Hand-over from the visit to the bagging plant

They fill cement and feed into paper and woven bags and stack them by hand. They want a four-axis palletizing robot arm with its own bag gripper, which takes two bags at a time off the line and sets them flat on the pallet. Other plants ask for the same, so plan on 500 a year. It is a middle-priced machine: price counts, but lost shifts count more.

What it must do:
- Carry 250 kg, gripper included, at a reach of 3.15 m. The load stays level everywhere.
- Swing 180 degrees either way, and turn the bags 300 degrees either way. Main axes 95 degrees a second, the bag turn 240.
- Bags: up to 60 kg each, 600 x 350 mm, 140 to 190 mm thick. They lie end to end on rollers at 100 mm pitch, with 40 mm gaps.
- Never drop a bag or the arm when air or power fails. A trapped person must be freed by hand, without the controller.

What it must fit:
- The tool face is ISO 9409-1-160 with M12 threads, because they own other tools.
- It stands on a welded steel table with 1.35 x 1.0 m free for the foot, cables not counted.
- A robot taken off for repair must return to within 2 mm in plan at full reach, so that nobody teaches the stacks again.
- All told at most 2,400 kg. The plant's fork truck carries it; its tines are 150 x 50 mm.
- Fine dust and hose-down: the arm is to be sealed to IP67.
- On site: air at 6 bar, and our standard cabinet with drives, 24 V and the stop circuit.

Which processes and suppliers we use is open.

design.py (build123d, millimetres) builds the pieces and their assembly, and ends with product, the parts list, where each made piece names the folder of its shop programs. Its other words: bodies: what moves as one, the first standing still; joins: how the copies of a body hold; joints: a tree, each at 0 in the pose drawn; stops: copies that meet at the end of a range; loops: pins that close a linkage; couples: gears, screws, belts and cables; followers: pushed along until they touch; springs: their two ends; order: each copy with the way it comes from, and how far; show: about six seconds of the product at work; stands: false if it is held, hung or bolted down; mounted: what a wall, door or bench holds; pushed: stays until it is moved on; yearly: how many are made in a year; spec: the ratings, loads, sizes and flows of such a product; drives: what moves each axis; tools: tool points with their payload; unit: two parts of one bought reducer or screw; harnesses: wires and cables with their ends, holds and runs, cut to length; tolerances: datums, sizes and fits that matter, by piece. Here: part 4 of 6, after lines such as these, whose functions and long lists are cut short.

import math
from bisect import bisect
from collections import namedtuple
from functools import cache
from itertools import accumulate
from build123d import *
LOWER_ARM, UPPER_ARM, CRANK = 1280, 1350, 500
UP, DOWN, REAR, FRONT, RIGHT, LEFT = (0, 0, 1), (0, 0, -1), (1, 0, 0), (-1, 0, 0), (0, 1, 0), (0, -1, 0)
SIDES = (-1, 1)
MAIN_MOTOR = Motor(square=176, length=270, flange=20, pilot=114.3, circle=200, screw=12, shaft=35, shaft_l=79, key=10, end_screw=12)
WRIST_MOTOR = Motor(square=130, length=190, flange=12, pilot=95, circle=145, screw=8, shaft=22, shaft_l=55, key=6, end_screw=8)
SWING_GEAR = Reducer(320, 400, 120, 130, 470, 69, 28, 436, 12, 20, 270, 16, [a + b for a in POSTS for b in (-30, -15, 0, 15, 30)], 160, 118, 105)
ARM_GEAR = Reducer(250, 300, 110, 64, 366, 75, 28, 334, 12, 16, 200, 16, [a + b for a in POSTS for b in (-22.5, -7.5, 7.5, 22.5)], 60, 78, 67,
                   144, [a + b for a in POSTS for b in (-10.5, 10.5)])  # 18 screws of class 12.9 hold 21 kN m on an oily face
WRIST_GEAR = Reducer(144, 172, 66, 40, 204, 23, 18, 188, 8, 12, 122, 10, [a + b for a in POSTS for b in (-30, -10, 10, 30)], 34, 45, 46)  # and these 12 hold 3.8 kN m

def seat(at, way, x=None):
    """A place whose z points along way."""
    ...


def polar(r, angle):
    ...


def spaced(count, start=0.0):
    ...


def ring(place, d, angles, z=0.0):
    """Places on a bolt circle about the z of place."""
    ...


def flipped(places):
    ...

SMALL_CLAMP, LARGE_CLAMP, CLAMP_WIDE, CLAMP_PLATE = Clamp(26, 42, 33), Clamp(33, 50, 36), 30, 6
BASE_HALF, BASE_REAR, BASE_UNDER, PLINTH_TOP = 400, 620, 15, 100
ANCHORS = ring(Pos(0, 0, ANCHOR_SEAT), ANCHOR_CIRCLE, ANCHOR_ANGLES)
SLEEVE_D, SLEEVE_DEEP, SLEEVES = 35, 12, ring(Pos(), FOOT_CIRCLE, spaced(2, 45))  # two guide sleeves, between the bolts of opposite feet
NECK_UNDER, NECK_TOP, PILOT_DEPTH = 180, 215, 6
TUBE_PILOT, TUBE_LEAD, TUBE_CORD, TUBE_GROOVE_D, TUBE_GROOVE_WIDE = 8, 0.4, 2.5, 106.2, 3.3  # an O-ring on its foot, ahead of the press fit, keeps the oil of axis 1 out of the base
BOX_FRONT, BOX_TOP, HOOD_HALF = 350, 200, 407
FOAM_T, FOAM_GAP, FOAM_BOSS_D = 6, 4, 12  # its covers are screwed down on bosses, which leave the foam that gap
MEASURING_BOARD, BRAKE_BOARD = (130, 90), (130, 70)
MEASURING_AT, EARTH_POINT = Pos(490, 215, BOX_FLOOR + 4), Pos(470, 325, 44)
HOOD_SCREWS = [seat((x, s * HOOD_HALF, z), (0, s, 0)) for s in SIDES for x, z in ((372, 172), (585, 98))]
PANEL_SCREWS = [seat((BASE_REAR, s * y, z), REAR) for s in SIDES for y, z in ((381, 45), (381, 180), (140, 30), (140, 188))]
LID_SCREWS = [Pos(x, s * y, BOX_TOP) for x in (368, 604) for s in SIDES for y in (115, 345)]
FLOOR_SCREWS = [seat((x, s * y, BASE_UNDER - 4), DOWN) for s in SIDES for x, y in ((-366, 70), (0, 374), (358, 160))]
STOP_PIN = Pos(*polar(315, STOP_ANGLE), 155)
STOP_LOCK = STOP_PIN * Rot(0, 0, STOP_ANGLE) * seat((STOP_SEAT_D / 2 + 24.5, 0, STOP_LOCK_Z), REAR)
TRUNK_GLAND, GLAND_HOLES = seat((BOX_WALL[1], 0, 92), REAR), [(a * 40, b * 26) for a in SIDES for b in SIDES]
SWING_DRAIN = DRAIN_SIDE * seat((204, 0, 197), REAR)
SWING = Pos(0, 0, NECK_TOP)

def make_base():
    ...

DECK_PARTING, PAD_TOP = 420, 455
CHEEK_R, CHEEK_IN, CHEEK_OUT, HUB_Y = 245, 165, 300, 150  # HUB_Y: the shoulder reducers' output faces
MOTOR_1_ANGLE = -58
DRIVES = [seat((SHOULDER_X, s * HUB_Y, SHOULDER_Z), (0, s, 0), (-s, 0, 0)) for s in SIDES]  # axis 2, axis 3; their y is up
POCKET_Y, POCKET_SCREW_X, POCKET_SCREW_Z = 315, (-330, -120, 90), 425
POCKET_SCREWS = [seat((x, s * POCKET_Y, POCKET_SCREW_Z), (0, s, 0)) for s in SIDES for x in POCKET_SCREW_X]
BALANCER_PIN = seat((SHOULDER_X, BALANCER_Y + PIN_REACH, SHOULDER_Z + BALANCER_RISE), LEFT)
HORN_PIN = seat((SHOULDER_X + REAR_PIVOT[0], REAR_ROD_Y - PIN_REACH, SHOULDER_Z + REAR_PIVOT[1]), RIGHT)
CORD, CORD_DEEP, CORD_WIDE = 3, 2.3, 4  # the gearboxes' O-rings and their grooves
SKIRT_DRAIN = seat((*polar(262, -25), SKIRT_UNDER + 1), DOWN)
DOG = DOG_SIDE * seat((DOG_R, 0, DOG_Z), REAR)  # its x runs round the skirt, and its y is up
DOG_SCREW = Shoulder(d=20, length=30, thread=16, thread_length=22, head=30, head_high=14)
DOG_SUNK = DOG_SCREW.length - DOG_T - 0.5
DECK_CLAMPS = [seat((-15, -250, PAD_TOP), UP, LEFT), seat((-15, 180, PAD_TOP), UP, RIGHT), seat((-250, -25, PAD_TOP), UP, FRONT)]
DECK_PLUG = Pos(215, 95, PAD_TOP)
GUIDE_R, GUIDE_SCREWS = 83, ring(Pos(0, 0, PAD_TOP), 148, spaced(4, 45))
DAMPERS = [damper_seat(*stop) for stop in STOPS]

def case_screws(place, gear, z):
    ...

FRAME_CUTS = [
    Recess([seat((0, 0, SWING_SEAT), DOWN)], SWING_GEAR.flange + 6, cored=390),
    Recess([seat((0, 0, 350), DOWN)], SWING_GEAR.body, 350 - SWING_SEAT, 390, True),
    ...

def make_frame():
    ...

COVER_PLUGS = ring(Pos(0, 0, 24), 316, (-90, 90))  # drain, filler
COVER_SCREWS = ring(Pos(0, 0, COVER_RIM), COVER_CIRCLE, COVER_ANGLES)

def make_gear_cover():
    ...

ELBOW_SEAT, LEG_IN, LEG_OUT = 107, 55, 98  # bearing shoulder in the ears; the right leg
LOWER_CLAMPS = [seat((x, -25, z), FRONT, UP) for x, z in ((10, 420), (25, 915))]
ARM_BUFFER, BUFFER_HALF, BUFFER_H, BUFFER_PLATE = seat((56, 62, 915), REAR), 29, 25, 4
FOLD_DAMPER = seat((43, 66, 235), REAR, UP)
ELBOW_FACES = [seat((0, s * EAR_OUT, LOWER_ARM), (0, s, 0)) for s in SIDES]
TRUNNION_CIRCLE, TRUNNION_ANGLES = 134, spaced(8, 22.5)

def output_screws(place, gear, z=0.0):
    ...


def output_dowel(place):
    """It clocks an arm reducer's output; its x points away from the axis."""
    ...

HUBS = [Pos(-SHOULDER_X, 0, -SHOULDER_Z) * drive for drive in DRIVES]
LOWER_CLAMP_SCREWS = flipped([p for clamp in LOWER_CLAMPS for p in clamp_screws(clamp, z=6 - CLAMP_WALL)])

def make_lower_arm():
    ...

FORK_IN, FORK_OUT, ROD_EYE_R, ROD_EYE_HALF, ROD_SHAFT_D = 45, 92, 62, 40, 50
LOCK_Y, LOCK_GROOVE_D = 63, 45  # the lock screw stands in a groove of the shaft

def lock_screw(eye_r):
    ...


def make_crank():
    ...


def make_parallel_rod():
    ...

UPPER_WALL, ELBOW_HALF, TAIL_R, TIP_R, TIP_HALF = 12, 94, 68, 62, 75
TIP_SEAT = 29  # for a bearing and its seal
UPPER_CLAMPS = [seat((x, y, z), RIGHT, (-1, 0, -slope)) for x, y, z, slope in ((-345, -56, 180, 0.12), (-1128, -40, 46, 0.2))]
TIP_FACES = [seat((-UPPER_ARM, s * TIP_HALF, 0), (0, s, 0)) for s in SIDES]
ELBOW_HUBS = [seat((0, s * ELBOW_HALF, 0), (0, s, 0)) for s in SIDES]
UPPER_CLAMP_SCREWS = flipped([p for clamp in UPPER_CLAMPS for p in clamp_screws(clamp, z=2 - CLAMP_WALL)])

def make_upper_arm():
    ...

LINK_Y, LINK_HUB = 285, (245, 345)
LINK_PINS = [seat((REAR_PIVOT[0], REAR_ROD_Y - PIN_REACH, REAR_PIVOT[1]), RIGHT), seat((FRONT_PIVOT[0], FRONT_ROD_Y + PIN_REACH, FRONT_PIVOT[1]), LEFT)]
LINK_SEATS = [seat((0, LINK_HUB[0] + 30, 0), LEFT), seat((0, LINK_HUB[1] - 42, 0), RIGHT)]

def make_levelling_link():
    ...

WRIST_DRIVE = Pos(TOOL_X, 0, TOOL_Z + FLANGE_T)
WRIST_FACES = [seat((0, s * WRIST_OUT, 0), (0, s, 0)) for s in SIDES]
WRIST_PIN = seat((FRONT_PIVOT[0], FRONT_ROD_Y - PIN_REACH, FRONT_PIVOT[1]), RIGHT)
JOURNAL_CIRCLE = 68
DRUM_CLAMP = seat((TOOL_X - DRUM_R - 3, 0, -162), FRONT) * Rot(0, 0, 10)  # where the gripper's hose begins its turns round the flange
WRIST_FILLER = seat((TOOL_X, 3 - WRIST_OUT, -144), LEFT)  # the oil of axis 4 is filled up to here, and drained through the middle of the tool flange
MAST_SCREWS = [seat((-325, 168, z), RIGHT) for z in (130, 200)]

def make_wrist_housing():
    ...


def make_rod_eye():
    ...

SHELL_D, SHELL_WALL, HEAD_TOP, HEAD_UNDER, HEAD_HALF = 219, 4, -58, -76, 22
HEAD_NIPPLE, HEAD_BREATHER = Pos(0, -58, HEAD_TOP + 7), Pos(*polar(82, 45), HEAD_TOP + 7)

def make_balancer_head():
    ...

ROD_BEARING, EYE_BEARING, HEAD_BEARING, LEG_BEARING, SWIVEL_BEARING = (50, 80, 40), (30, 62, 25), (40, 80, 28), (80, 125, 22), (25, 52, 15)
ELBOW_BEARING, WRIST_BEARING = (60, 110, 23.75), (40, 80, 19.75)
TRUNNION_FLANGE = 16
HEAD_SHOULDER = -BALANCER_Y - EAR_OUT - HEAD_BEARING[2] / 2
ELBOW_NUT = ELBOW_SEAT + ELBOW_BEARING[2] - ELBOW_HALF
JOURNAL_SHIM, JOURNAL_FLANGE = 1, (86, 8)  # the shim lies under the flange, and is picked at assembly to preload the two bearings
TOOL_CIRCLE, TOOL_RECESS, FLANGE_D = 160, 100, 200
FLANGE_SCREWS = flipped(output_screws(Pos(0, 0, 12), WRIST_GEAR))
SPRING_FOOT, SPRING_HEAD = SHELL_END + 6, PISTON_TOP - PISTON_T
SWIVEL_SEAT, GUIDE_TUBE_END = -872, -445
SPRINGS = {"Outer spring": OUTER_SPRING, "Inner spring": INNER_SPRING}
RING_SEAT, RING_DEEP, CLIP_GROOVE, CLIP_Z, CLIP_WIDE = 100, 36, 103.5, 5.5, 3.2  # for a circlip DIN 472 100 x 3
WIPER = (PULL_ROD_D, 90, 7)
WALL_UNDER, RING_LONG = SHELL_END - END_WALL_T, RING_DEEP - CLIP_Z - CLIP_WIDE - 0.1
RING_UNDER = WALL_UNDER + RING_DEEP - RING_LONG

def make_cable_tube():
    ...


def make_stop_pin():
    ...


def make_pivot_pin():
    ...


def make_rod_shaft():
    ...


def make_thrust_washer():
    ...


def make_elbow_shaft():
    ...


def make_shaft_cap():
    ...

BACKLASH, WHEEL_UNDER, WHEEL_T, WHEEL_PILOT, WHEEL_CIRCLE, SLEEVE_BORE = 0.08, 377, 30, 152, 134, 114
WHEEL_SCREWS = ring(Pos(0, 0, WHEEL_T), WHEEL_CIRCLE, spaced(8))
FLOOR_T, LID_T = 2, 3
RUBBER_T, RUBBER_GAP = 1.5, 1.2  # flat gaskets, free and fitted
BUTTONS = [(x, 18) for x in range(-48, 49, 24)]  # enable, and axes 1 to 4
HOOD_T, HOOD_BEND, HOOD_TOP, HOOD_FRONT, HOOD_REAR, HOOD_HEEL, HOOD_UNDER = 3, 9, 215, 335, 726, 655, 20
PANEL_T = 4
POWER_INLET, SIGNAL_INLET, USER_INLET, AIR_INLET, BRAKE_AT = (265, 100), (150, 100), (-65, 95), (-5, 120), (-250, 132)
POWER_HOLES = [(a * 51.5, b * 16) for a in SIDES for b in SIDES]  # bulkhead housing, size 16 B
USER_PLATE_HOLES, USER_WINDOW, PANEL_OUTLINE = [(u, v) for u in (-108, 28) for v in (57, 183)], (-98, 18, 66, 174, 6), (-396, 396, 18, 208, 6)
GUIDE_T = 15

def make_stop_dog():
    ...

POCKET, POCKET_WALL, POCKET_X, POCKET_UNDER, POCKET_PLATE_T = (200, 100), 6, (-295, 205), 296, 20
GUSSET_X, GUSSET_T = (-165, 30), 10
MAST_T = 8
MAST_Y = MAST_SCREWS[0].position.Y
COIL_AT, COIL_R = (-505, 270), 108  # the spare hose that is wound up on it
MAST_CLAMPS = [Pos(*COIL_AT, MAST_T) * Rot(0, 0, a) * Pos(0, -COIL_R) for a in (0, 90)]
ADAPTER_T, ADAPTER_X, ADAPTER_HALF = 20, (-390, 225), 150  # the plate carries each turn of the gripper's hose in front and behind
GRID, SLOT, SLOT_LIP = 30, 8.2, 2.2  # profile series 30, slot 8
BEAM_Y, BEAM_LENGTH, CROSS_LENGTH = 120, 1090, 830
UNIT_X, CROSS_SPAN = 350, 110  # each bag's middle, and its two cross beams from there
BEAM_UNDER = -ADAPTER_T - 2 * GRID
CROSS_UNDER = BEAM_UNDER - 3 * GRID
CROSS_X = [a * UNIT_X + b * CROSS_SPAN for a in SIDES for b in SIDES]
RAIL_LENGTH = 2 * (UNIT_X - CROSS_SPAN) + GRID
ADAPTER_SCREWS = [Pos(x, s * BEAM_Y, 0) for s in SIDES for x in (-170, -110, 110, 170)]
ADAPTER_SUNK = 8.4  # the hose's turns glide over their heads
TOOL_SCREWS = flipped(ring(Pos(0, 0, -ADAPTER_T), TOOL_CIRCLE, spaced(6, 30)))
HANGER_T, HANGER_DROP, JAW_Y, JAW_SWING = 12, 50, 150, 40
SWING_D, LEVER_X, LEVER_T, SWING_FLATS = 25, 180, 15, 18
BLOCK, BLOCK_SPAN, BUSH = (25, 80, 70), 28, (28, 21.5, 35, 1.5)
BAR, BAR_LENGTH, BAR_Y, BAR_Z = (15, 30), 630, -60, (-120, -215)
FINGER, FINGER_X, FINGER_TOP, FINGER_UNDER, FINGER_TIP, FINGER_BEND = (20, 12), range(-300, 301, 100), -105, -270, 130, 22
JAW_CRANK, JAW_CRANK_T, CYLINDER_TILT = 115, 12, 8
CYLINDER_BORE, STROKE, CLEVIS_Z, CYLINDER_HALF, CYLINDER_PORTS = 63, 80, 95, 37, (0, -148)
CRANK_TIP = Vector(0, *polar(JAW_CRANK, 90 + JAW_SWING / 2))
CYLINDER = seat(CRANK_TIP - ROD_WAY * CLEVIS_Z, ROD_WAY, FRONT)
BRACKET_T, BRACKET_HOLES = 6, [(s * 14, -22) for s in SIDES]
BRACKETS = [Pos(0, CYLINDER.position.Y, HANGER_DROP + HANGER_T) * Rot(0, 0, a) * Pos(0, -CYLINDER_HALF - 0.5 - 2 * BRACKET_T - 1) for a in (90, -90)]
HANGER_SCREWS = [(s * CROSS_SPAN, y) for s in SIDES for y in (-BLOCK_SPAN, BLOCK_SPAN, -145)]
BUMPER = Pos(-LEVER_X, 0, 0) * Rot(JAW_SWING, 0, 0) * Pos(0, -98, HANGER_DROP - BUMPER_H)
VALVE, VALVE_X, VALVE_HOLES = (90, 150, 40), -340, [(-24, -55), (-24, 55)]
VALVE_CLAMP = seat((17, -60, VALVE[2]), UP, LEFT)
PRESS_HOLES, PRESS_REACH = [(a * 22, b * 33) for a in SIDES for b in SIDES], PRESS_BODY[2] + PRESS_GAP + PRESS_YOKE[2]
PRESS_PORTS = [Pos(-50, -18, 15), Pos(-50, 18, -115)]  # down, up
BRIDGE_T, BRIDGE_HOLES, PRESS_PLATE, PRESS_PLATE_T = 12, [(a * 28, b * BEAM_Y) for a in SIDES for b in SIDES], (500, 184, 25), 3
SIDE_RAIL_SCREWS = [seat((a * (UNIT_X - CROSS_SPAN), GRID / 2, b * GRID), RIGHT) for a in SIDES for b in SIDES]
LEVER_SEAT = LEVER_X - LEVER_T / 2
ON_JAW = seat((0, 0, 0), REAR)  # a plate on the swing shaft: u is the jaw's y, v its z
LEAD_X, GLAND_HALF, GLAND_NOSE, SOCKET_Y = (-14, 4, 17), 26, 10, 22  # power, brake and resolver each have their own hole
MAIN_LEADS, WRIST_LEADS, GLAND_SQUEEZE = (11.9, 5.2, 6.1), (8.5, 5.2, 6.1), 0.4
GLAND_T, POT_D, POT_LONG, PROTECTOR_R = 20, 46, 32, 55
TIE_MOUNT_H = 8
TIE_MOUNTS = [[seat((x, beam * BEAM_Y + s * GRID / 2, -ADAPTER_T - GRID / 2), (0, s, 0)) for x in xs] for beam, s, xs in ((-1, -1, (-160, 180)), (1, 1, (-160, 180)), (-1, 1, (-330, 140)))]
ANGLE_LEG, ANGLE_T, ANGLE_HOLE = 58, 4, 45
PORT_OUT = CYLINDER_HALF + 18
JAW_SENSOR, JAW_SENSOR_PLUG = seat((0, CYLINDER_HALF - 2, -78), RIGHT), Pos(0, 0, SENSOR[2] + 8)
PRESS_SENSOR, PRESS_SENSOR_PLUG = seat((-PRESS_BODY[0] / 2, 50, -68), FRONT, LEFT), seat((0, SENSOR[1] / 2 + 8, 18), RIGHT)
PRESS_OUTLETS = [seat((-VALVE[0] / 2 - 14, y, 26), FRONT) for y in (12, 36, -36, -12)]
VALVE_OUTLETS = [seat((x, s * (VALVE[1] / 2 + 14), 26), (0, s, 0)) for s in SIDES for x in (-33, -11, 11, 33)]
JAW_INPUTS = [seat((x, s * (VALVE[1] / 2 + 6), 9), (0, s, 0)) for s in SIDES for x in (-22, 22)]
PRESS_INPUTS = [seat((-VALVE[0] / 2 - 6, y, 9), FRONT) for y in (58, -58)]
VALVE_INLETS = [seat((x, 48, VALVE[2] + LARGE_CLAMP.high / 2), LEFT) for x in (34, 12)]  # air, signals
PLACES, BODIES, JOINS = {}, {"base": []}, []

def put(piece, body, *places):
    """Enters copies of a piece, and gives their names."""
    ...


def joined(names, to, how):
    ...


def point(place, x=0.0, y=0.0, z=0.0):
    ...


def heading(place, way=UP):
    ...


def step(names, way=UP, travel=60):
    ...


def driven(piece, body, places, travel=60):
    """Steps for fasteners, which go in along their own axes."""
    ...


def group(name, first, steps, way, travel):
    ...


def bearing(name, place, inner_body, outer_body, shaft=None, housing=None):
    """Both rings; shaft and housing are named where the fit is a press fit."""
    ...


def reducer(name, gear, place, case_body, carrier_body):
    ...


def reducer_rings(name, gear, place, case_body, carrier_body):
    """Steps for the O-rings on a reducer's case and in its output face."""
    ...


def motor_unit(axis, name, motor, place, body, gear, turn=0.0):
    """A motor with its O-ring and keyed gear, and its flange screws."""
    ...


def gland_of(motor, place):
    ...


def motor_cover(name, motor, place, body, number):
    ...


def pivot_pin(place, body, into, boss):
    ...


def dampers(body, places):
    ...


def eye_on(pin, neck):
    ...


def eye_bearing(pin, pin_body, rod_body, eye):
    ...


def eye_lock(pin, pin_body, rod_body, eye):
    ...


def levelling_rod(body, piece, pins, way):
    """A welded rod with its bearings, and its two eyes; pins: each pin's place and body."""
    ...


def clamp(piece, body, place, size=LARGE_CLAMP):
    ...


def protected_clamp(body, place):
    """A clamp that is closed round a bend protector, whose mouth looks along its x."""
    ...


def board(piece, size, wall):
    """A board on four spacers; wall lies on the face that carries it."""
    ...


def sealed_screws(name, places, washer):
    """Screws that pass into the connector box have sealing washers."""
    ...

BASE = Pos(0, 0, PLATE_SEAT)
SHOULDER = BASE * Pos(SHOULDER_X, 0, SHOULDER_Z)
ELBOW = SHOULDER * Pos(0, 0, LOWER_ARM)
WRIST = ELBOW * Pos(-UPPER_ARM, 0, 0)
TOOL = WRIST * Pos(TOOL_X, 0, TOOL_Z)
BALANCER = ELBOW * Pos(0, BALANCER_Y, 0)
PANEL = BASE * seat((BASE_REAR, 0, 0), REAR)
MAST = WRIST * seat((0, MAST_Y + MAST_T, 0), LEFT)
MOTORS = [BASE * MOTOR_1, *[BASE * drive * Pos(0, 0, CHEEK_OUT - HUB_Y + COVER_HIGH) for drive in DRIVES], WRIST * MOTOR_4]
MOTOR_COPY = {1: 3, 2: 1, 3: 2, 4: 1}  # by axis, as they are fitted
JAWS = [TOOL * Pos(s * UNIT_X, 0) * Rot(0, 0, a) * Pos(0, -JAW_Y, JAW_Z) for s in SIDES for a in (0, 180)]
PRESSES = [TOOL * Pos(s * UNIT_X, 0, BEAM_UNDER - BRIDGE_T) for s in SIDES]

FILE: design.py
def base_and_frame():
    base, frame = put("Base", "base", BASE), put("Frame", "frame", BASE)
    wheel = BASE * Pos(0, 0, WHEEL_UNDER) * Rot(0, 0, MOTOR_1_ANGLE)
    gear = reducer("Swing", SWING_GEAR, BASE * SWING, "frame", "base") + put("Swing reducer input sleeve", "centre gear", BASE * SWING * Rot(0, 0, MOTOR_1_ANGLE))
    foot = BASE * Pos(0, 0, NECK_UNDER)
    return [{"put": base},
            *group("cable tube", joined(put("Cable tube", "base", foot), base, "press"), [step(put("Tube O-ring", "base", foot * Pos(0, 0, TUBE_PILOT + TUBE_GROOVE_WIDE / 2)), DOWN, 20)], UP, 60),
            *driven("Stop pin", "base", [BASE * STOP_PIN]), *driven("Shaft lock screw", "base", [BASE * STOP_LOCK]),
            *board("Measurement board", MEASURING_BOARD, BASE * MEASURING_AT),
            *[s for piece, z in (("Earth stud", 9), ("Earth lock washer", 0), ("Earth nut", 0.7)) for s in driven(piece, "base", [BASE * EARTH_POINT * Pos(0, 0, z)])],
            *group("frame", frame, [
                *group("swing gear", gear, [*reducer_rings("Swing", SWING_GEAR, BASE * SWING, "frame", "base"), *driven("Centre gear", "centre gear", [wheel]),
                                            *driven("Centre gear screw", "centre gear", [wheel * p for p in WHEEL_SCREWS])], DOWN, 160),
                *driven("Reducer case screw", "frame", flipped(case_screws(BASE * SWING, SWING_GEAR, SWING_GEAR.flange_z))),
                *pivot_pin(BASE * BALANCER_PIN, "frame", frame, "balancer"), *pivot_pin(BASE * HORN_PIN, "frame", frame, "horn"),
                *dampers("frame", [BASE * p for p in DAMPERS]),
                *driven("Stop dog", "stop dog", [BASE * DOG]), *driven("Dog screw, thread lock", "frame", [BASE * DOG * Pos(0, 0, DOG_SCREW.length - DOG_SUNK)]),
                *driven("Drain coupling", "frame", [BASE * SKIRT_DRAIN])], UP, 300),
            *driven("Swing output screw", "base", flipped(output_screws(BASE, SWING_GEAR, NECK_UNDER)), 200),
            step(joined(put("Tube seal", "frame", BASE * seat((0, 0, PAD_TOP), DOWN)), frame, "press")),  # its lip faces the oil
            *driven("Cable guide", "frame", [BASE * Pos(0, 0, PAD_TOP)]), *driven("Guide washer", "frame", [BASE * p * Pos(0, 0, GUIDE_T) for p in GUIDE_SCREWS]),
            *driven("Guide screw, thread lock", "frame", [BASE * p * Pos(0, 0, GUIDE_T + 1.6) for p in GUIDE_SCREWS])]


def shoulder():
    arm, crank = put("Lower arm", "lower arm", SHOULDER), put("Crank", "crank", SHOULDER)
    arm_dowel, crank_dowel = (step(joined(put("Output dowel", body, output_dowel(SHOULDER * hub)), into, "press"), heading(hub))
                              for hub, body, into in zip(HUBS, ("lower arm", "crank"), (arm, crank)))  # each is pressed while the back of its hub is free for the anvil
    steps = group("lower arm", arm, [
        arm_dowel,
        *driven("Arm buffer", "lower arm", [SHOULDER * ARM_BUFFER]), *driven("Plate screw", "lower arm", [SHOULDER * ARM_BUFFER * Pos(0, 0, BUFFER_PLATE)]), *dampers("lower arm", [SHOULDER * FOLD_DAMPER]),
        {"group": "crank", "steps": [{"put": crank}, step(bearing("Crank bearing", SHOULDER * seat((0, LEG_OUT, 0), LEFT), "crank", "lower arm", crank), LEFT), crank_dowel]},
        {"put": ["@crank"], "path": [[0, 24, 0], [300, 0, -300]]}], UP, 700)
    for axis, drive, body in zip((2, 3), (BASE * d for d in DRIVES), ("lower arm", "crank")):
        cover = drive * Pos(0, 0, CHEEK_OUT - HUB_Y)
        steps += [*group(f"gear {axis}", reducer("Arm", ARM_GEAR, drive, "frame", body), reducer_rings("Arm", ARM_GEAR, drive, "frame", body), heading(drive), 170),
                  *driven("Reducer case screw", "frame", case_screws(drive, ARM_GEAR, ARM_GEAR.flange_z + ARM_GEAR.flange_t), 110),
                  *driven("Arm output screw", body, output_screws(drive, ARM_GEAR, ARM_GEAR.length), 190),
                  *driven("Cover O-ring", "frame", [cover * Pos(0, 0, -CORD_DEEP / 2)]), *driven("Gear cover", "frame", [cover]), *driven("Gear cover screw", "frame", [cover * p for p in COVER_SCREWS]),
                  *driven("Drain coupling", "frame", [cover * COVER_PLUGS[0]]), *driven("Oil plug", "frame", [cover * COVER_PLUGS[1]]),
                  *motor_unit(axis, "Motor", MAIN_MOTOR, MOTORS[axis - 1], "frame", "Arm reducer input gear")]
    return steps + motor_unit(1, "Motor", MAIN_MOTOR, MOTORS[0], "frame", "Pinion", MOTOR_1_ANGLE) + driven("Flush plug", "base", [BASE * SWING_DRAIN]) + driven("Oil plug", "frame", [BASE * DECK_PLUG])


def elbow():
    arm, lower = put("Upper arm", "upper arm", ELBOW), ["Lower arm-1"]
    steps = [step(arm, UP, 250)]
    for hub, face, trunnion in zip(ELBOW_HUBS, ELBOW_FACES, ("Balancer trunnion", "Link trunnion")):
        hub, face = ELBOW * hub, SHOULDER * face
        shaft = put("Elbow shaft", "upper arm", hub)
        steps += [step(shaft, heading(hub), 130),  # screwed in with thread lock
                  step(joined(put("Elbow seal", "lower arm", hub * Pos(0, 0, 4.5)), lower, "press"), heading(hub)),
                  step(bearing("Elbow bearing", hub * Pos(0, 0, ELBOW_SEAT - ELBOW_HALF), "upper arm", "lower arm", shaft, lower), heading(hub)),
                  *driven("Elbow lock nut", "upper arm", [hub * Pos(0, 0, ELBOW_NUT)]),
                  *driven(trunnion, "lower arm", [face]), *driven("Trunnion screw", "lower arm", ring(face, TRUNNION_CIRCLE, TRUNNION_ANGLES, TRUNNION_FLANGE))]
    rod, fitted, pinned = put("Parallel rod", "parallel rod", SHOULDER * Pos(CRANK, 0, 0)), [], []
    for link, body, eye_r in ((SHOULDER, "crank", ROD_EYE_R), (ELBOW, "upper arm", TAIL_R)):
        pins = [link * seat((CRANK, 0, 0), (0, s, 0)) for s in SIDES]
        fitted += [step(bearing("Rod bearing", pins[0] * Pos(0, 0, -ROD_BEARING[2] / 2), body, "parallel rod", housing=rod), LEFT, 80), *driven("Thrust washer", body, pins)]
        cap = pins[1] * Pos(0, 0, FORK_OUT)
        pinned += [step(put("Rod shaft", body, pins[1]), LEFT, 190), *driven("Shaft cap", body, [cap]), *driven("Shaft cap screw, thread lock", body, [cap]),
                   *driven("Shaft lock screw", body, [link * lock_screw(eye_r) * Pos(0, 0, LOCK_GROOVE_D / 2 + 26 - eye_r)])]  # with thread lock
    return steps + group("parallel rod", rod, fitted, REAR, 160) + pinned


def wrist():
    housing, drive = put("Wrist housing", "wrist", WRIST), WRIST * WRIST_DRIVE
    faces = [WRIST * face * Pos(0, 0, JOURNAL_SHIM) for face in WRIST_FACES]
    return [*[step(bearing("Taper bearing", ELBOW * p * Pos(0, 0, -TIP_SEAT), "wrist", "upper arm", housing=["Upper arm-1"]), heading(p)) for p in TIP_FACES],
            *[step(joined(put("Wrist seal", "upper arm", ELBOW * p * Pos(0, 0, -8)), ["Upper arm-1"], "press"), heading(p)) for p in TIP_FACES],  # old grease leaves under its lip
            *group("wrist", housing, [
                *group("gear 4", reducer("Wrist", WRIST_GEAR, drive, "wrist", "flange"), reducer_rings("Wrist", WRIST_GEAR, drive, "wrist", "flange"), DOWN, 100),
                *driven("Wrist case screw", "wrist", flipped(case_screws(drive, WRIST_GEAR, WRIST_GEAR.flange_z))),
                step(put("Tool flange", "flange", TOOL), DOWN), *driven("Flange screw", "flange", [TOOL * p for p in FLANGE_SCREWS]),
                *motor_unit(4, "Wrist motor", WRIST_MOTOR, MOTORS[3], "wrist", "Wrist reducer input gear"),
                *driven("Oil plug", "flange", flipped([drive])), *driven("Flush plug", "wrist", [WRIST * WRIST_FILLER]), *pivot_pin(WRIST * WRIST_PIN, "wrist", housing, "wrist"),
                step(put("Hose mast", "wrist", MAST), FRONT, 200),
                *driven("Mast screw", "wrist", [WRIST * p * Pos(0, 0, MAST_T) for p in MAST_SCREWS])], FRONT, 200),
            *driven("Journal shim", "wrist", [WRIST * face for face in WRIST_FACES]), *driven("Wrist journal", "wrist", faces, 100),
            *driven("Journal screw", "wrist", [p for face in faces for p in ring(face, JOURNAL_CIRCLE, spaced(4, 45), 8)]), *driven("Grease plug", "wrist", [face * Pos(0, 0, 8) for face in faces])]

def linkage():
    link = put("Levelling link", "link", ELBOW)
    rear = [(BASE * HORN_PIN, "frame"), (ELBOW * LINK_PINS[0], "link")]
    upper = [(ELBOW * LINK_PINS[1], "link"), (WRIST * WRIST_PIN, "wrist")]
    rear_rod, rear_eyes = levelling_rod("rear rod", "Rear rod tube", rear, RIGHT)
    upper_rod, upper_eyes = levelling_rod("upper rod", "Upper rod tube", upper, LEFT)
    inner, outer = (step(bearing("Taper bearing", ELBOW * p, "lower arm", "link", ["Link trunnion-1"], link), heading(p)) for p in LINK_SEATS)
    return [*group("link", link, [*[s for p in LINK_PINS for s in pivot_pin(ELBOW * p, "link", link, "link")], inner,
                                  step(joined(put("Link seal", "link", ELBOW * seat((0, LINK_HUB[0] + 1, 0), RIGHT)), link, "press"), LEFT),
                                  *upper_rod, *eye_lock(*upper[0], "upper rod", upper_eyes[0])], RIGHT, 130),
            outer, *driven("Trunnion lock nut", "lower arm", [ELBOW * LINK_SEATS[1] * Pos(0, 0, WRIST_BEARING[2])]),
            step(joined(put("Hub cap", "link", ELBOW * seat((0, LINK_HUB[1], 0), RIGHT)), link, "press"), RIGHT),
            *eye_lock(*upper[1], "upper rod", upper_eyes[1]), *rear_rod, *[s for pin, eye in zip(rear, rear_eyes) for s in eye_lock(*pin, "rear rod", eye)]]


def balancer():
    """Its seams are MAG welds; the end wall is welded in under a press, and the rod plug goes in with thread lock."""
    pin, trunnion = BASE * BALANCER_PIN, SHOULDER * ELBOW_FACES[0]
    head, rod = put("Balancer head", "balancer", BALANCER), put("Pull rod", "balancer rod", BALANCER)
    guide, shell = (joined(put(piece, "balancer", BALANCER), head, "weld") for piece in ("Guide tube", "Balancer shell"))
    eye, plug = put("Rod eye", "balancer rod", eye_on(pin, UP)), put("Rod plug", "balancer rod", BALANCER)
    wall, gland = joined(put("Balancer end wall", "balancer", BALANCER), shell, "weld"), put("Guide ring", "balancer", BALANCER)
    return [*group("balancer", head, [
        step(guide, DOWN), step(shell, DOWN, 780),
        *group("piston", rod, [step(joined(put(piece, "balancer rod", BALANCER), rod, how)) for piece, how in (("Balancer piston", "weld"), ("Guide bush", "press"))], DOWN, 780),
        *[step(put(piece, "balancer", BALANCER * Pos(0, 0, SPRING_FOOT + spring.step)), DOWN, 860) for piece, spring in SPRINGS.items()],
        step(wall, DOWN, 260), *driven("Grease nipple", "balancer", [BALANCER * HEAD_NIPPLE]), *driven("Breather", "balancer", [BALANCER * HEAD_BREATHER]),
        *group("guide ring", gland, [step(joined(put("Rod wiper", "balancer", BALANCER * seat((0, 0, RING_UNDER + WIPER[2]), DOWN)), gland, "press"), DOWN)], DOWN, 260),  # its lip faces the dust
        step(joined(put("Guide circlip", "balancer", BALANCER * Pos(0, 0, WALL_UNDER + CLIP_Z + 0.1)), wall, "snap"), DOWN, 260),
        *group("swivel eye", eye, [
            step(joined(put("Swivel shank", "balancer rod", BALANCER), eye, "weld")), step(plug, UP, 130),  # a butt weld like the levelling rods': 19 MPa of stress range
            step(bearing("Swivel bearing", BALANCER * Pos(0, 0, SWIVEL_SEAT), "balancer rod", "balancer rod", housing=plug)),
            *driven("Swivel lock nut", "balancer rod", [BALANCER * Pos(0, 0, SWIVEL_SEAT + SWIVEL_BEARING[2])]), eye_bearing(pin, "frame", "balancer rod", eye[0])], DOWN, 120),
        step(bearing("Head bearing", trunnion * Pos(0, 0, HEAD_SHOULDER), "lower arm", "balancer", housing=head), LEFT)], LEFT, 90),  # a tool holds the rod out meanwhile
        *driven("Trunnion lock nut", "lower arm", [trunnion * Pos(0, 0, HEAD_SHOULDER + HEAD_BEARING[2])]),
        step(joined(put("Hub cap", "balancer", BALANCER * seat((0, -HEAD_HALF - 12, 0), LEFT)), head, "press"), LEFT), *eye_lock(pin, "frame", "balancer rod", eye[0])]


def jaw_unit(number, at):
    """A jaw on its hanger plate, with its cylinder."""
    jaw, cylinder, piston = (f"{name} {number}" for name in ("jaw", "cylinder", "piston"))
    shaft, axle = put("Swing shaft", jaw, at * ON_JAW), at * ON_JAW
    ends = [at * seat((s * (LEVER_SEAT + LEVER_T), 0, 0), (s, 0, 0)) for s in SIDES]
    inward, pin = heading(at, RIGHT), at * seat(CRANK_TIP + Vector(15, 0, 0), REAR)
    steps = [step(joined(put("Jaw crank", jaw, axle * Pos(0, 0, -JAW_CRANK_T / 2) * Rot(0, 0, 90 + JAW_SWING / 2)), shaft, "weld"), heading(axle), 200)]
    for s, end in zip(SIDES, ends):
        block = put("Bearing block", "flange", at * Pos(s * CROSS_SPAN, 0))
        bush = joined(put("Jaw bush", "flange", at * seat((s * (CROSS_SPAN + BLOCK[0] / 2), 0, 0), (s, 0, 0))), block, "press")
        steps += [*group(f"block {number}{'ab'[s > 0]}", block, [step(bush, heading(end))], heading(end), 110),
                  *driven("Jaw spacer", jaw, [end * Pos(0, 0, -LEVER_T)], 80), step(put("Swing lever", jaw, axle * Pos(0, 0, s * LEVER_X - LEVER_T / 2)), heading(end))]
    steps += [*driven("Lever washer", jaw, ends), *driven("Gripper screw, thread lock", jaw, [end * Pos(0, 0, 2) for end in ends]),
              step(put("Finger bar", jaw, *[at * Pos(0, BAR_Y - BAR[0] / 2, z) for z in BAR_Z]), inward, 20),
              *driven("Bar screw", jaw, [at * seat((s * LEVER_X, BAR_Y, z), RIGHT) for s in SIDES for z in BAR_Z]),
              *driven("Jaw bumper", jaw, [at * BUMPER], 30)]
    body = put("Cylinder body", cylinder, at * CYLINDER) + put("Cylinder rod", piston, at * CYLINDER) + put("Jaw sensor", cylinder, at * CYLINDER * JAW_SENSOR)
    brackets = [step(put("Cylinder bracket", "flange", at * p), heading(at * p, LEFT), 20) for p in BRACKETS]
    hanger = put("Hanger plate", "flange", at * Pos(0, 0, HANGER_DROP))
    return [*group(f"hanger {number}", hanger, [
        *group(cylinder, body, brackets, UP, 60), *driven("Gripper screw, thread lock", "flange", [at * p * Pos(*h, BRACKET_T) for p in BRACKETS for h in BRACKET_HOLES], 100),
        *group(jaw, shaft, steps, DOWN, 150), *driven("Clevis screw", piston, [pin]), *driven("Clevis nut", piston, flipped([pin * Pos(0, 0, -30)]), 30)], DOWN, 160),
        *driven("Block screw", "flange", flipped([at * Pos(x, y, HANGER_DROP - BLOCK[2]) for x, y in HANGER_SCREWS if abs(y) == BLOCK_SPAN]), 100),
        *driven("Hanger screw", "flange", flipped([at * Pos(x, y, HANGER_DROP) for x, y in HANGER_SCREWS if abs(y) != BLOCK_SPAN]), 30),
        step(put("Finger", jaw, *[at * Pos(x, 0) for x in FINGER_X]), DOWN, 150),
        *driven("Finger screw", jaw, [at * seat((x, BAR_Y - BAR[0], z), LEFT) for x in FINGER_X for z in BAR_Z])]


def press_unit(number, at):
    """A bag's press: bridge, cylinder and plate."""
    press, face = f"press {number}", at * Pos(0, 0, -PRESS_REACH - PRESS_PLATE_T)
    body = put("Press cylinder body", "flange", at) + put("Press cylinder rod", press, at) + put("Press sensor", "flange", at * PRESS_SENSOR)
    return [*group(press, body, [
        *driven("Press bridge", "flange", [at]), *driven("Press screw", "flange", [at * Pos(*p, BRIDGE_T) for p in PRESS_HOLES])], DOWN, 250),
        *driven("Hanger screw", "flange", flipped([at * Pos(*p) for p in BRIDGE_HOLES]), 30),
        step(put("Press plate", press, face), DOWN), *driven("Press plate screw", press, flipped([face * Pos(*p) for p in PRESS_HOLES]))]


def slot_nuts(places, way):
    """They slide in from the profile's end; each place lies on its face."""
    return step(put("Slot nut", "flange", *[seat(point(p, z=-SLOT_LIP), heading(p), way) for p in places]), way, BEAM_LENGTH)


def gripper():
    """All its screws go in with thread lock."""
    steps, corners = [], [TOOL * Rot(0, 0, a) * Pos(CROSS_X[-1] + GRID / 2, s * BEAM_Y, BEAM_UNDER) * seat((0, 0, 0), DOWN, RIGHT) for a in (0, 180) for s in SIDES]
    hung = flipped([at * Pos(*p, HANGER_DROP + HANGER_T) for at in JAWS for p in HANGER_SCREWS])
    bridged = flipped([at * Pos(*p, BRIDGE_T) for at in PRESSES for p in BRIDGE_HOLES])
    near = lambda places, axis, to: [p for p in places if abs(point(p)[axis] - point(to)[axis]) < GRID]
    for s in SIDES:
        at = TOOL * Pos(0, s * BEAM_Y, BEAM_UNDER + GRID)
        beam = put("Top beam", "flange", at)
        nuts = near([TOOL * Pos(0, 0, -ADAPTER_T) * p for p in ADAPTER_SCREWS] + [p * Pos(0, ANGLE_HOLE) for p in corners] + bridged, 1, at)
        caps = [step(joined(put("Beam cap", "flange", at * seat((e * BEAM_LENGTH / 2, 0, 0), (e, 0, 0))), beam, "press"), (e, 0, 0)) for e in SIDES]
        mounts = step(joined(put("Tie mount", "flange", *near([TOOL * p for row in TIE_MOUNTS for p in row], 1, at)), beam, "snap"), REAR, BEAM_LENGTH)
        steps += group(f"top beam {beam[0][-1]}", beam, [slot_nuts(nuts, REAR), mounts, *caps], DOWN, 30)
    steps += driven("Adapter screw", "flange", [TOOL * p * Pos(0, 0, -ADAPTER_SUNK) for p in ADAPTER_SCREWS])
    for x in CROSS_X:
        at = TOOL * Pos(x, 0, CROSS_UNDER + 1.5 * GRID) * Rot(0, 0, 90)
        beam = put("Cross beam", "flange", at)
        nuts = [TOOL * Pos(x, s * BEAM_Y, BEAM_UNDER) for s in SIDES] + near(hung + [p * seat((0, 0, ANGLE_HOLE), RIGHT) for p in corners], 0, at)
        caps = [step(joined(put("Rail cap", "flange", at * seat((e * CROSS_LENGTH / 2, 0, 0), (e, 0, 0))), beam, "press"), (0, e, 0)) for e in SIDES if abs(x) > UNIT_X]
        steps += group(f"cross beam {beam[0][-1]}", beam, [slot_nuts(nuts, RIGHT), *caps], DOWN, 30)
    crossings = [TOOL * Pos(x, s * BEAM_Y, -ADAPTER_T) for x in CROSS_X for s in SIDES]
    steps += driven("Profile washer", "flange", crossings) + driven("Beam screw", "flange", [p * Pos(0, 0, 1.6) for p in crossings], 100)
    steps += driven("Corner bracket", "flange", corners) + driven("Corner screw", "flange", [p * q for p in corners for q in (Pos(0, ANGLE_HOLE, ANGLE_T), seat((0, ANGLE_T, ANGLE_HOLE), RIGHT))], 20)
    for a in (0, 180):
        at = TOOL * Rot(0, 0, a) * Pos(0, (CROSS_LENGTH + GRID) / 2, CROSS_UNDER + 1.5 * GRID)
        rail = put("Side rail", "flange", at)
        steps += [step(rail, heading(at, RIGHT)), *driven("Rail screw", "flange", [at * p for p in SIDE_RAIL_SCREWS])]
        steps += [step(joined(put("Rail cap", "flange", end), rail, "press"), heading(end), 20) for end in (at * seat((e * RAIL_LENGTH / 2, 0, 0), (e, 0, 0)) for e in SIDES)]
    steps += [s for k, at in enumerate(PRESSES, 1) for s in press_unit(k, at)] + [s for k, at in enumerate(JAWS, 1) for s in jaw_unit(k, at)]
    adapter = put("Adapter plate", "flange", TOOL * Pos(0, 0, -ADAPTER_T))
    steps += [*driven("Valve block", "flange", [TOOL * Pos(VALVE_X, 0)]), *driven("Clamp screw", "flange", [TOOL * Pos(VALVE_X + u, v, VALVE[2]) for u, v in VALVE_HOLES]),
              *driven("Centring ring", "flange", [TOOL]), step(joined(put("Tool dowel", "flange", TOOL * Pos(TOOL_CIRCLE / 2, 0, -12)), adapter, "press"))]
    return group("gripper", adapter, steps, DOWN, 80) + driven("Tool screw", "flange", [TOOL * p for p in TOOL_SCREWS])


def harness_clamps():
    """The harness has been drawn in through the open base and arms. The arms' clamps go in by the hand hole, a window and the tip."""
    ways = ([[-20, 0, 0], [0, 0, 195], [160, 0, 0]], [[-30, 0, 0], [0, 0, -300], [160, 0, 0]], [[0, 20, 0], [-135, 0, -24], [0, -150, 0]], [[0, 19, 0], [-165, 0, -15], [0, 0, 150]])
    inside = put("Arm clamp", "lower arm", *[SHOULDER * p for p in LOWER_CLAMPS]) + put("Arm clamp", "upper arm", *[ELBOW * p for p in UPPER_CLAMPS])
    screws = [("lower arm", [SHOULDER * p for p in LOWER_CLAMP_SCREWS[k:k + 2]]) for k in (0, 2)] + [("upper arm", [ELBOW * p for p in UPPER_CLAMP_SCREWS[k:k + 2]]) for k in (0, 2)]
    return [*[s for name, way, pair in zip(inside, ways, screws) for s in ({"put": [name], "path": way}, *driven("Arm clamp screw", *pair, 120))],
            *clamp("Twin clamp", "frame", BASE * DECK_CLAMPS[0]), *clamp("Motor clamp", "frame", BASE * DECK_CLAMPS[1], SMALL_CLAMP), *clamp("Deck clamp", "frame", BASE * DECK_CLAMPS[2]),
            *[s for p in MAST_CLAMPS for s in clamp("Cable clamp", "wrist", MAST * p, SMALL_CLAMP)],
            *protected_clamp("wrist", WRIST * DRUM_CLAMP), *protected_clamp("flange", TOOL * Pos(VALVE_X, 0) * VALVE_CLAMP),
            *driven("Trunk potting", "base", [BASE * TRUNK_GLAND]), *driven("Trunk gland", "base", [BASE * TRUNK_GLAND]),
            *driven("Gland screw", "base", [BASE * TRUNK_GLAND * Pos(*p, GLAND_T) for p in GLAND_HOLES])]


def base_closed():
    floor, plate = BASE * Pos(0, 0, FLOOR_SCREWS[0].position.Z), put("Mounting plate", "base", Pos())
    outside, user = PANEL * Pos(0, 0, PANEL_T), PANEL * Pos(0, 0, 2 * PANEL_T + RUBBER_GAP)
    return [step(put("Bottom plate", "base", floor * Pos(0, 0, -FLOOR_T)), DOWN),  # what comes down the cable tube drains off round it
            *driven("Plate screw", "base", [BASE * p * Pos(0, 0, FLOOR_T) for p in FLOOR_SCREWS]),
            *driven("Panel gasket", "base", [PANEL * Pos(0, 0, -FOAM_GAP)]),
            *group("connector plate", put("Connector plate", "base", PANEL), [
                *board("Brake release board", BRAKE_BOARD, PANEL * Pos(*BRAKE_AT) * Rot(0, 180, 0)),
                *driven("Power socket", "base", [outside * Pos(*POWER_INLET)]), *driven("User gasket", "base", [outside]), *driven("User plate", "base", [user * Pos(0, 0, -PANEL_T)]),
                step(joined(put("Button boot", "base", *[outside * Pos(*BRAKE_AT) * Pos(*p) for p in BUTTONS]), ["Connector plate-1"], "press"), REAR),
                *sealed_screws("Socket", [outside * Pos(*POWER_INLET) * Pos(*p, 4) for p in POWER_HOLES] + [user * Pos(*p) for p in USER_PLATE_HOLES], 0.8),
                *driven("Signal socket", "base", [outside * Pos(*SIGNAL_INLET), user * Pos(*USER_INLET)]), *driven("Air bulkhead", "base", [user * Pos(*AIR_INLET)])], REAR, 80),
            *driven("Plate screw", "base", [BASE * p * Pos(0, 0, PANEL_T) for p in PANEL_SCREWS]),
            *group("mounting plate", plate, [step(joined(put("Guide sleeve", "base", *[BASE * p for p in SLEEVES]), plate, "press"))], DOWN, 60),  # on site the finished robot is lowered onto it
            *driven("Anchor washer", "base", [BASE * p for p in ANCHORS]),
            *[{"put": put("Anchor bolt", "base", BASE * p * Pos(0, 0, 4)), "path": [[0, 0, 145], [0, math.copysign(400, p.position.Y), 0]]} for p in ANCHORS]]


def covers():
    steps = [s for axis in (2, 3, 1) for s in motor_cover("Motor", MAIN_MOTOR, MOTORS[axis - 1], "frame", MOTOR_COPY[axis])] + motor_cover("Wrist motor", WRIST_MOTOR, MOTORS[3], "wrist", 1)
    steps += [*driven("Lid gasket", "base", [BASE * Pos(0, 0, BOX_TOP - FOAM_GAP)], 30), *driven("Box lid", "base", [BASE * Pos(0, 0, BOX_TOP)], 30),
              *driven("Plate screw", "base", [BASE * p * Pos(0, 0, LID_T) for p in LID_SCREWS], 30)]
    steps += [step(put("Hood", "base", BASE * Pos(0, 0, HOOD_TOP) * Rot(180, 0, 0)), REAR, 400), *driven("Hood washer", "base", [BASE * p * Pos(0, 0, HOOD_T) for p in HOOD_SCREWS[::2]]),
              *driven("Hood screw", "base", [BASE * p * Pos(0, 0, HOOD_T + washer) for p, washer in zip(HOOD_SCREWS, (3, 0, 3, 0))])]
    for s in SIDES:  # MAG fillet welds
        wall = POCKET_Y + POCKET_PLATE_T
        plate = put("Pocket plate", "frame", BASE * seat((0, max(s * POCKET_Y, s * wall), 0), LEFT))
        pocket = joined(put("Fork pocket", "frame", BASE * Pos(0, s * (wall + POCKET[0] / 2), POCKET_UNDER + POCKET[1] / 2)), plate, "weld")
        gussets = put("Pocket gusset", "frame", *[BASE * seat((x - s * GUSSET_T / 2, s * wall, POCKET_UNDER + POCKET[1]), (s, 0, 0), (0, s, 0)) for x in GUSSET_X])
        steps += group(f"fork pocket {plate[0][-1]}", plate, [step(pocket, (0, s, 0)), step(joined(joined(gussets, plate, "weld"), pocket, "weld"))], (0, s, 0), 60)
    return steps + driven("Pocket screw", "frame", [BASE * p * Pos(0, 0, POCKET_PLATE_T) for p in POCKET_SCREWS])


ORDER = [*base_and_frame(), *shoulder(), *elbow(), *wrist(), *linkage(), *balancer(), *gripper(), *harness_clamps(), *base_closed(), *covers()]


# ---- Electrics and air. The drives, the rails' fuses, the brake relay and the stop circuit, which opens the drives' contactors and drops the brakes, are in the controller's cabinet.
# Rails:   4 x 3-phase 400 V from the drives (axes 1 to 3: 17 A, 40 A at peak, on 40 A contacts; axis 4: 5 A, 14 A at peak, on 16 A contacts), and PE, at the power socket
#          RELEASE, 24 V 3 A from the brake relay, which opens on the DC side, and +24V 3 A for the release buttons, at the power socket
#          If the cabinet is dead, the battery case feeds +24V and GND there, in place of the floor cable
#          24 V 0.2 A and the RS-422 link at the signal socket; the measurement board makes 5 V and 3.3 V from it, and counts on from its cell without it
#          24 V 0.4 A for the gripper at the user socket; air at 6 bar at the bulkhead
# Motors:  drive > power socket > screened 4 x 4 (axis 4: 4 x 1.5) > motor plug. Axes 1 to 3 are wound for 2.1 N m/A: 372 V at the 2,930 rpm of 95 degrees a second.
#          Lifting the full load so fast takes 30 N m and 9.3 kW, for 1.5 s at most. Axis 4 is wound for 1.7 N m/A: 333 V at 3,240 rpm.
# Earth:   the power socket's leading PE contact and its bar > the base's earth stud, and the fourth core and the screen of each motor cable, which end on the motor's case
# Brakes:  relay, or enable and axis button together > brake release board J2 to J5, with a 30 V clamp on each coil > 4 x 0.34 > brake plug; MONITOR tells the controller of a shorted switch
# Heat:    the controller's trip relay > power socket > brake release board > the brake cables' other two cores > the thermistors in the four windings, in one chain
# Resolvers: measurement board J2 to J5 > three pairs > resolver plug; the screen runs from the board's earthed posts to the motor's case
# Gripper: two 24 V rails and the CAN pair > user socket > 6 x 0.34 > plug pair at the wrist > the valve block's bus node > three valves, the pressure switch and a position sensor on each cylinder.
#          The robot moves on when all jaws read shut or open; a press that stops short of its stroke reads a bag.
# Air:     bulkhead with hand slide valve > union at the wrist > valve block > cylinders, whose check valves have hand vents. A valve opens one pair of jaws, and its spring shuts them; the check valves keep them shut if the air fails.
#          The third valve lifts both presses, and its spring lowers them; their check valves keep them down. A non-return valve at the inlet, behind the pressure switch, keeps the block's air.
def at(place, x=0.0, y=0.0, z=0.0):
    return [round(v, 1) for v in point(place, x, y, z)]


def end(copy, by, place, **more):
    return {"on": copy, "by": by, "at": point(place), "out": heading(place), "row": heading(place, REAR), **more}


def clamped(copy, size=LARGE_CLAMP, by=None):
    """It is closed when the harness lies in place; by: an insert that grips for it."""
    piece, number = copy.rsplit("-", 1)
    place = PLACES[piece][int(number) - 1]
    return {"by": by or copy, "at": point(place, z=size.high / 2), "along": heading(place, REAR), "after": copy}


def cable(kind, d, a, b, nets=(), colours="", amps=0.0, pins=range(1, 9)):
    """pins: at its first end; at the other they count from 1."""
    cores = [[net, str(pin), str(k), colour, 0 if net == "PE" else amps] for k, (net, colour, pin) in enumerate(zip(nets, colours.split(), pins), 1)]
    return {"kind": kind, "d": d, "from": a, "to": b, **({"cores": cores} if cores else {})}


def brake_nets(axis):
    return f"BRAKE{axis}", "GND", f"PTC{axis}", f"PTC{axis + 1}" if axis < 4 else "GND"


RELEASE_NETS = ("RELEASE", "GND", "+24V", "MONITOR", "PTC1")
PAIRS = "white brown green yellow grey pink screen"
POWER_PINS = [[f"{phase}{axis}" for axis in range(1, 5) for phase in "UVW"] + [f"B{k}" for k in range(1, 6)], [f"{earth}{axis}" for axis in range(1, 5) for earth in ("PE", "SH")] + ["PE"]]  # contacts, earth bar


def tied(*via):
    return {"via": list(via), "cover": "ties"}


WRIST_PAIRS = {"signals": ("M12 8", WRIST * seat((-418, -40, 20), (0, 0.6, 0.8))), "air": ("fitting", WRIST * seat((-400, -40, 20), (0, 0.6, 0.8)))}  # where the gripper's dress parts from the harness


def inline(name, mate, turn):
    plug, place = WRIST_PAIRS[name]
    return {"by": plug, "at": point(place), "out": heading(place * Rot(turn, 0, 0)), "body": "wrist", "mates": f"{mate}.wrist {name}"}


def spare_coil():
    """Holds and runs of the gripper's hose and cable, whose spare length is wound up on the mast."""
    centre = WRIST * Pos(COIL_AT[0], MAST_Y - SMALL_CLAMP.high / 2, COIL_AT[1])
    turn = lambda first, *ys: [at(centre * Rot(0, first + 45 * k, 0), 0, y, -COIL_R) for k, y in enumerate(ys)]
    holds = {"coil in": clamped("Cable clamp-1", SMALL_CLAMP), "coil out": clamped("Cable clamp-2", SMALL_CLAMP),
             "turn 1": {"tie": "Cable clamp-1", "at": at(centre, 0, -26.5, -COIL_R), "along": FRONT, "after": "Cable clamp-1"},
             "turn 2": {"tie": "Cable clamp-2", "at": at(centre, COIL_R, -26.5), "along": DOWN, "after": "Cable clamp-2"}}
    return holds, [["arm 4", 845, at(WRIST, 0, 24, -10), at(WRIST, -110, 35, 15), at(WRIST, -220, 45, 120), at(WRIST, -370, 75, 150), "coil in"],
                   ["coil in", 700, *turn(45, -4, -12, -22, -34, -42, -46, -38), "turn 1", 515, *turn(45, *[-27] * 5), "turn 2", 700, *turn(-45, -38, -46, -42, -34, -22, -12, -4), "coil out"],
                   ["coil out", 295, "wrist signals"], ["coil out", 335, "wrist air"]]


def gripper_dress():
    """The part that wears: four loose turns round the flange, in spiral wrap between two bend protectors, which wind and unwind with axis 4."""
    valve = TOOL * Pos(VALVE_X, 0)
    spiral = [at(TOOL, *polar(130 + a / 16, 180 - a), 25) for a in range(90, 1350, 45)] + [at(TOOL, -215, -205, 45)]
    return {"name": "Gripper dress", "after": "Tool screw-1",
            "ends": {**{f"wrist {name}": inline(name, "Robot harness", 180) for name in WRIST_PAIRS},
                     "valve air": end("Valve block-1", "fitting", valve * VALVE_INLETS[0]), "valve": end("Valve block-1", "M12 8", valve * VALVE_INLETS[1])},
            "holds": {name: clamped(f"Hose clamp-{k}", by=f"Bend protector-{k}") for k, name in enumerate(("drum", "gripper"), 1)},
            "runs": [["wrist signals", 195, "drum"], ["wrist air", 220, "drum"], {"via": ["drum", 4500, *spiral, "gripper"], "cover": "yellow spiral"}, ["gripper", 69, "valve"], ["gripper", 113, "valve air"]],
            "cables": user_lines("wrist signals", "valve", "wrist air", "valve air")}


def user_lines(*ends):
    return [cable("6x0.34 twisted-pair yellow robot cable", 6, *ends[:2], ("USER24V", "USER0V", "CANH", "CANL", "VALVE24V", "VALVE0V"), "brown white blue black grey pink", 0.4),
            cable("yellow PU hose 10x7", 10, *ends[2:])]


def swing_loop(hold, length, r, *way):
    """From the trunk gland once round axis 1 in the base's hollow, like a clock spring, and up the cable tube. The loop winds and unwinds, which spares the upright stretch."""
    turn = [at(BASE, *polar(radius, -a), z) for a, radius, z in ((35, r + 20, 55), (90, r, 35), (135, r, 30), (180, r, 30), (225, r - 15, 35), (270, r - 60, 55))]
    return {"via": ["trunk", length, *turn, *[at(BASE, *p) for p in way], hold], "cover": "sleeve"}

def robot_harness():
    inside = lambda inlet, deep: PANEL * Pos(*inlet, -deep) * Rot(180, 0, 0)
    power = inside(POWER_INLET, 16)
    pins = {pin: point(power, 76 * (k / (len(row) - 1) - 0.5), y) for row, y in zip(POWER_PINS, (-6, 8)) for k, pin in enumerate(row)}
    ends = {"power": end("Power socket-1", "screw", power, pins=pins), "signal": end("Signal socket-1", "solder", inside(SIGNAL_INLET, 16), pitch=2.2),
            "user": end("Signal socket-2", "solder", inside(USER_INLET, 12 - RUBBER_GAP), pitch=2.5), "air": end("Air bulkhead-1", "fitting", inside(AIR_INLET, 12 - RUBBER_GAP)),
            "release": {"board": "Brake release board-1", "ref": "J1"}, "link": {"board": "Measurement board-1", "ref": "J1", "keyed": "red housing"},
            "earth": end("Earth stud-1", "ring M6", BASE * seat(EARTH_POINT.position, REAR, UP)), **{f"wrist {name}": inline(name, "Gripper dress", 0) for name in WRIST_PAIRS}}
    holds, runs = spare_coil()
    holds |= {"trunk": {"by": "Trunk potting-1", "at": point(BASE * TRUNK_GLAND, z=POT_LONG / 2), "along": REAR, "after": "Trunk potting-1"},
              "left": clamped("Twin clamp-1"), "right": clamped("Motor clamp-1", SMALL_CLAMP), "front": clamped("Deck clamp-1"),
              **{f"arm {k}": clamped(f"Arm clamp-{k}") for k in range(1, 5)},
              "brakes": {"at": at(BASE, 480, -215, 92), "along": [0.6, -0.8, 0]}, "resolvers": {"at": at(BASE, 475, 110, 105), "along": RIGHT}}
    runs += [tied("power", 420, at(BASE, 495, 140, 145), "trunk"), ["user", 262, "trunk"], ["air", 252, "trunk"], tied("brakes", 280, "trunk"), tied("resolvers", 185, "trunk"),
             ["release", 740, "power"], ["power", 200, "earth"],
             swing_loop("left", 2080, 265, (45, 60, 110), (0, -18, 300), (0, -20, 470), (-8, -110, 535)),
             swing_loop("right", 1925, 215, (30, 60, 115), (0, 18, 300), (0, 20, 460), (-8, 80, 515)),
             swing_loop("front", 1680, 165, (5, 45, 110), (-20, 0, 300), (-22, 0, 470), (-110, -12, 525)),
             ["front", 860, at(BASE, -365, -25, 580), at(SHOULDER, -10, -25, 0), "arm 1"], tied("arm 1", 515, "arm 2"),
             ["arm 2", 855, at(ELBOW), at(ELBOW, -120, -10, 185), "arm 3"], tied("arm 3", 820, at(ELBOW, -740, -30, 122), "arm 4")]
    cables = [cable("5x0.75 cable", 7, "power", "release", RELEASE_NETS, "brown blue black grey white", 3, POWER_PINS[0][-5:]), *user_lines("user", "wrist signals", "air", "wrist air")]
    ways = {1: ("left", 475, [at(BASE, 10, -385, 540), at(BASE, 95, -390, 660)]), 2: ("left", 640, [at(BASE, -90, -400, 478), at(BASE, -265, -550, 545)]),
            3: ("right", 615, [at(BASE, -40, 330, 505), at(BASE, -130, 430, 545), at(BASE, -250, 530, 610)]), 4: ("arm 4", 480, [])}
    for axis, place in enumerate(MOTORS, 1):
        (hold, length, way), number = ways[axis], MOTOR_COPY[axis]
        name, motor, leads, section, plug, amps = ("Wrist motor", WRIST_MOTOR, WRIST_LEADS, 1.5, "Mega-Fit 2x3", 5) if axis == 4 else ("Motor", MAIN_MOTOR, MAIN_LEADS, 4, "Powerpole 5", 17)
        gland, deep = gland_of(motor, place), motor.square / 2 - 7 + SOCKET_Y
        for lead, x, kind, socket_x, stands in zip(("motor", "brake", "resolver"), LEAD_X, (plug, "Micro-Fit 2x2", "Micro-Fit 2x4"), (-16, 11, 24), (14 if axis == 4 else 15, 6, 6)):
            holds[f"{lead} gland {axis}"] = {"by": f"{name} gland-{number}", "at": point(gland, x), "along": heading(place, RIGHT), "after": f"{name} gland-{number}"}
            ends[f"{lead} {axis}"] = end(f"{name} housing-{number}", kind, gland * seat((socket_x, deep, 0), LEFT))
            lane = way or [at(WRIST, 0, x - 10, -25), at(WRIST, -90, x - 4, -10)]
            runs.append([hold, length, *lane, f"{lead} gland {axis}", deep - stands, f"{lead} {axis}"])
        for lead, copy, breakout, lengths in (("button", "Brake release board-1", "brakes", (150, 140, 125, 125)), ("channel", "Measurement board-1", "resolvers", (105, 100, 105, 115))):
            ends[f"{lead} {axis}"] = {"board": copy, "ref": f"J{axis + 1}", "keyed": "numbered sleeve"}
            runs.append([f"{lead} {axis}", lengths[axis - 1], breakout])
        phases = [f"{phase}{axis}" for phase in "UVW"]
        cables += [cable(f"4x{section} screened robot cable", leads[0], "power", f"motor {axis}", (*phases, "PE", "PE"), "brown black grey green-yellow screen", amps, (*phases, f"PE{axis}", f"SH{axis}")),
                   cable("4x0.34 robot cable", leads[1], f"button {axis}", f"brake {axis}", brake_nets(axis), "brown blue black white", 0.5 if axis == 4 else 0.8),
                   cable("6x0.25 screened twisted-pair robot cable", leads[2], f"channel {axis}", f"resolver {axis}",
                         (*[f"{net}{axis}" for net in ("EXP", "EXN", "SINP", "SINN", "COSP", "COSN")], "PE"), PAIRS, 0.05)]
    link = {"name": "Serial link", "after": "Tool screw-1", "ends": {name: ends.pop(name) for name in ("signal", "link")}, "runs": [["signal", 240, "link"]],
            "cables": [cable("6x0.25 screened twisted-pair cable", 6.1, "signal", "link", ("+24V", "GND", "TXP", "TXN", "RXN", "RXP", "PE"), PAIRS, 0.2)]}
    return [{"name": "Robot harness", "after": "Tool screw-1", "ends": ends, "holds": holds, "runs": runs, "cables": cables,
             "wires": [["PE", "power.PE", "earth.1", "4 mm2 green-yellow"]]}, link]


def cylinder_lines(name, body, sensor, lines, lengths, mounts):
    """A cylinder's two hoses and its sensor's cable. lines: where each leaves the valve block, and where it ends; lengths: to the first tie and from the last, if they are tied along a beam."""
    valve, ends, runs, cables = TOOL * Pos(VALVE_X, 0), {}, [], []
    ties, fitted = [at(TOOL * p, z=TIE_MOUNT_H + 8) for p in mounts], [point(p) for p in PLACES["Tie mount"]]
    for (line, (outlet, port)), length in zip(lines.items(), lengths):
        plug, start = "M8 3" if line == "sensor" else "fitting", f"valve {line}"
        ends |= {start: end("Valve block-1", plug, valve * outlet, keyed="numbered sleeve"), line: end(sensor if line == "sensor" else body, plug, port)}
        runs += [[start, length[0], "front"], ["rear", length[1], line]] if ties else [[start, length, line]]
        cables.append(cable("3x0.14 robot cable", 3.5, start, line, ("USER24V", "USER0V", name.upper()), "brown blue black", 0.03) if line == "sensor" else cable("yellow PU hose 8x5", 8, start, line))
    holds = {hold: {"tie": f"Tie mount-{fitted.index(point(TOOL * p)) + 1}", "at": spot, "along": REAR} for hold, p, spot in zip(("front", "rear"), mounts, ties)}
    return {"name": f"{name} lines", "after": "Valve block-1", "ends": ends, "holds": holds, "cables": cables, "runs": runs + [tied("front", math.dist(*ties) + 4, "rear") for _ in ties[:1]]}


def press_lines():
    """Those of the rear press run under the adapter plate, inside the left top beam."""
    lengths = ((165, 290, 125), ((205, 225), (215, 320), (165, 275)))
    return [cylinder_lines(f"Press {k + 1}", f"Press cylinder body-{k + 1}", f"Press sensor-{k + 1}",
                           {"down": (PRESS_OUTLETS[2 * k], press * PRESS_PORTS[0]), "up": (PRESS_OUTLETS[2 * k + 1], press * PRESS_PORTS[1]),
                            "sensor": (PRESS_INPUTS[k], press * PRESS_SENSOR * PRESS_SENSOR_PLUG)}, lengths[k], TIE_MOUNTS[2] * k) for k, press in enumerate(PRESSES)]


def jaw_lines():
    """Those of the rear jaws run under the adapter plate's edges, clear of the turns above it."""
    lengths, harnesses = ((240, 395, 285), ((230, 265), (240, 405), (215, 335))), []
    for k, jaw in enumerate(JAWS):
        (rear, right), cylinder = divmod(k, 2), jaw * CYLINDER
        outlets = [VALVE_OUTLETS[4 * right + (3 - n if rear else n)] for n in (0, 1)] + [JAW_INPUTS[2 * right + rear]]
        ports = [cylinder * seat((0, PORT_OUT, z), RIGHT) for z in CYLINDER_PORTS] + [cylinder * JAW_SENSOR * JAW_SENSOR_PLUG]
        harnesses.append(cylinder_lines(f"Jaw {k + 1}", f"Cylinder body-{k + 1}", f"Jaw sensor-{k + 1}", dict(zip(("open", "shut", "sensor"), zip(outlets, ports))), lengths[rear],
                                        TIE_MOUNTS[right] * rear))
    return harnesses


def supply_leads():
    """The ends of the floor cables and of the air line, which go on to the controller and the air service unit."""
    leads = (("Floor power cable", "Power socket-1", "heavy-duty", POWER_INLET, 33, "screened cable", 20, 450), ("Floor signal cable", "Signal socket-1", "M23", SIGNAL_INLET, 28, "screened cable", 9, 455),
             ("Air line", "Air bulkhead-1", "fitting", AIR_INLET, 58, "yellow PU hose 10x7", 10, 493))
    return [{"name": name, "ends": {"robot": end(copy, plug, PANEL * Pos(*inlet, high)), "cell": {"by": "open", "at": [BASE_REAR + 520, inlet[0], d / 2 + 2], "out": FRONT}},
             "runs": [["robot", length, "cell"]], "cables": [cable(kind, d, "robot", "cell")]} for name, copy, plug, inlet, high, kind, d, length in leads]


HARNESSES = [*robot_harness(), gripper_dress(), *press_lines(), *jaw_lines(), *supply_leads()]

if __name__ == "__main__":
    def copies(name, piece):
        return [place * piece for place in PLACES[name]]

    assembly = Compound(children=[
        *copies("Base", make_base()),  # Base
        *copies("Frame", make_frame()),  # Frame
        *copies("Gear cover", make_gear_cover()),  # Gear cover
        *copies("Lower arm", make_lower_arm()),  # Lower arm
        *copies("Crank", make_crank()),  # Crank
        *copies("Parallel rod", make_parallel_rod()),  # Parallel rod
        *copies("Upper arm", make_upper_arm()),  # Upper arm
        *copies("Levelling link", make_levelling_link()),  # Levelling link
        *copies("Wrist housing", make_wrist_housing()),  # Wrist housing
        *copies("Rod eye", make_rod_eye()),  # Rod eye
        *copies("Balancer head", make_balancer_head()),  # Balancer head
        *copies("Cable tube", make_cable_tube()),  # Cable tube
        *copies("Stop pin", make_stop_pin()),  # Stop pin
        *copies("Stop dog", make_stop_dog()),  # Stop dog
        *copies("Pivot pin", make_pivot_pin()),  # Pivot pin
        *copies("Rod shaft", make_rod_shaft()),  # Rod shaft
        *copies("Shaft cap", make_shaft_cap()),  # Shaft cap
        *copies("Thrust washer", make_thrust_washer()),  # Thrust washer
        *copies("Elbow shaft", make_elbow_shaft()),  # Elbow shaft
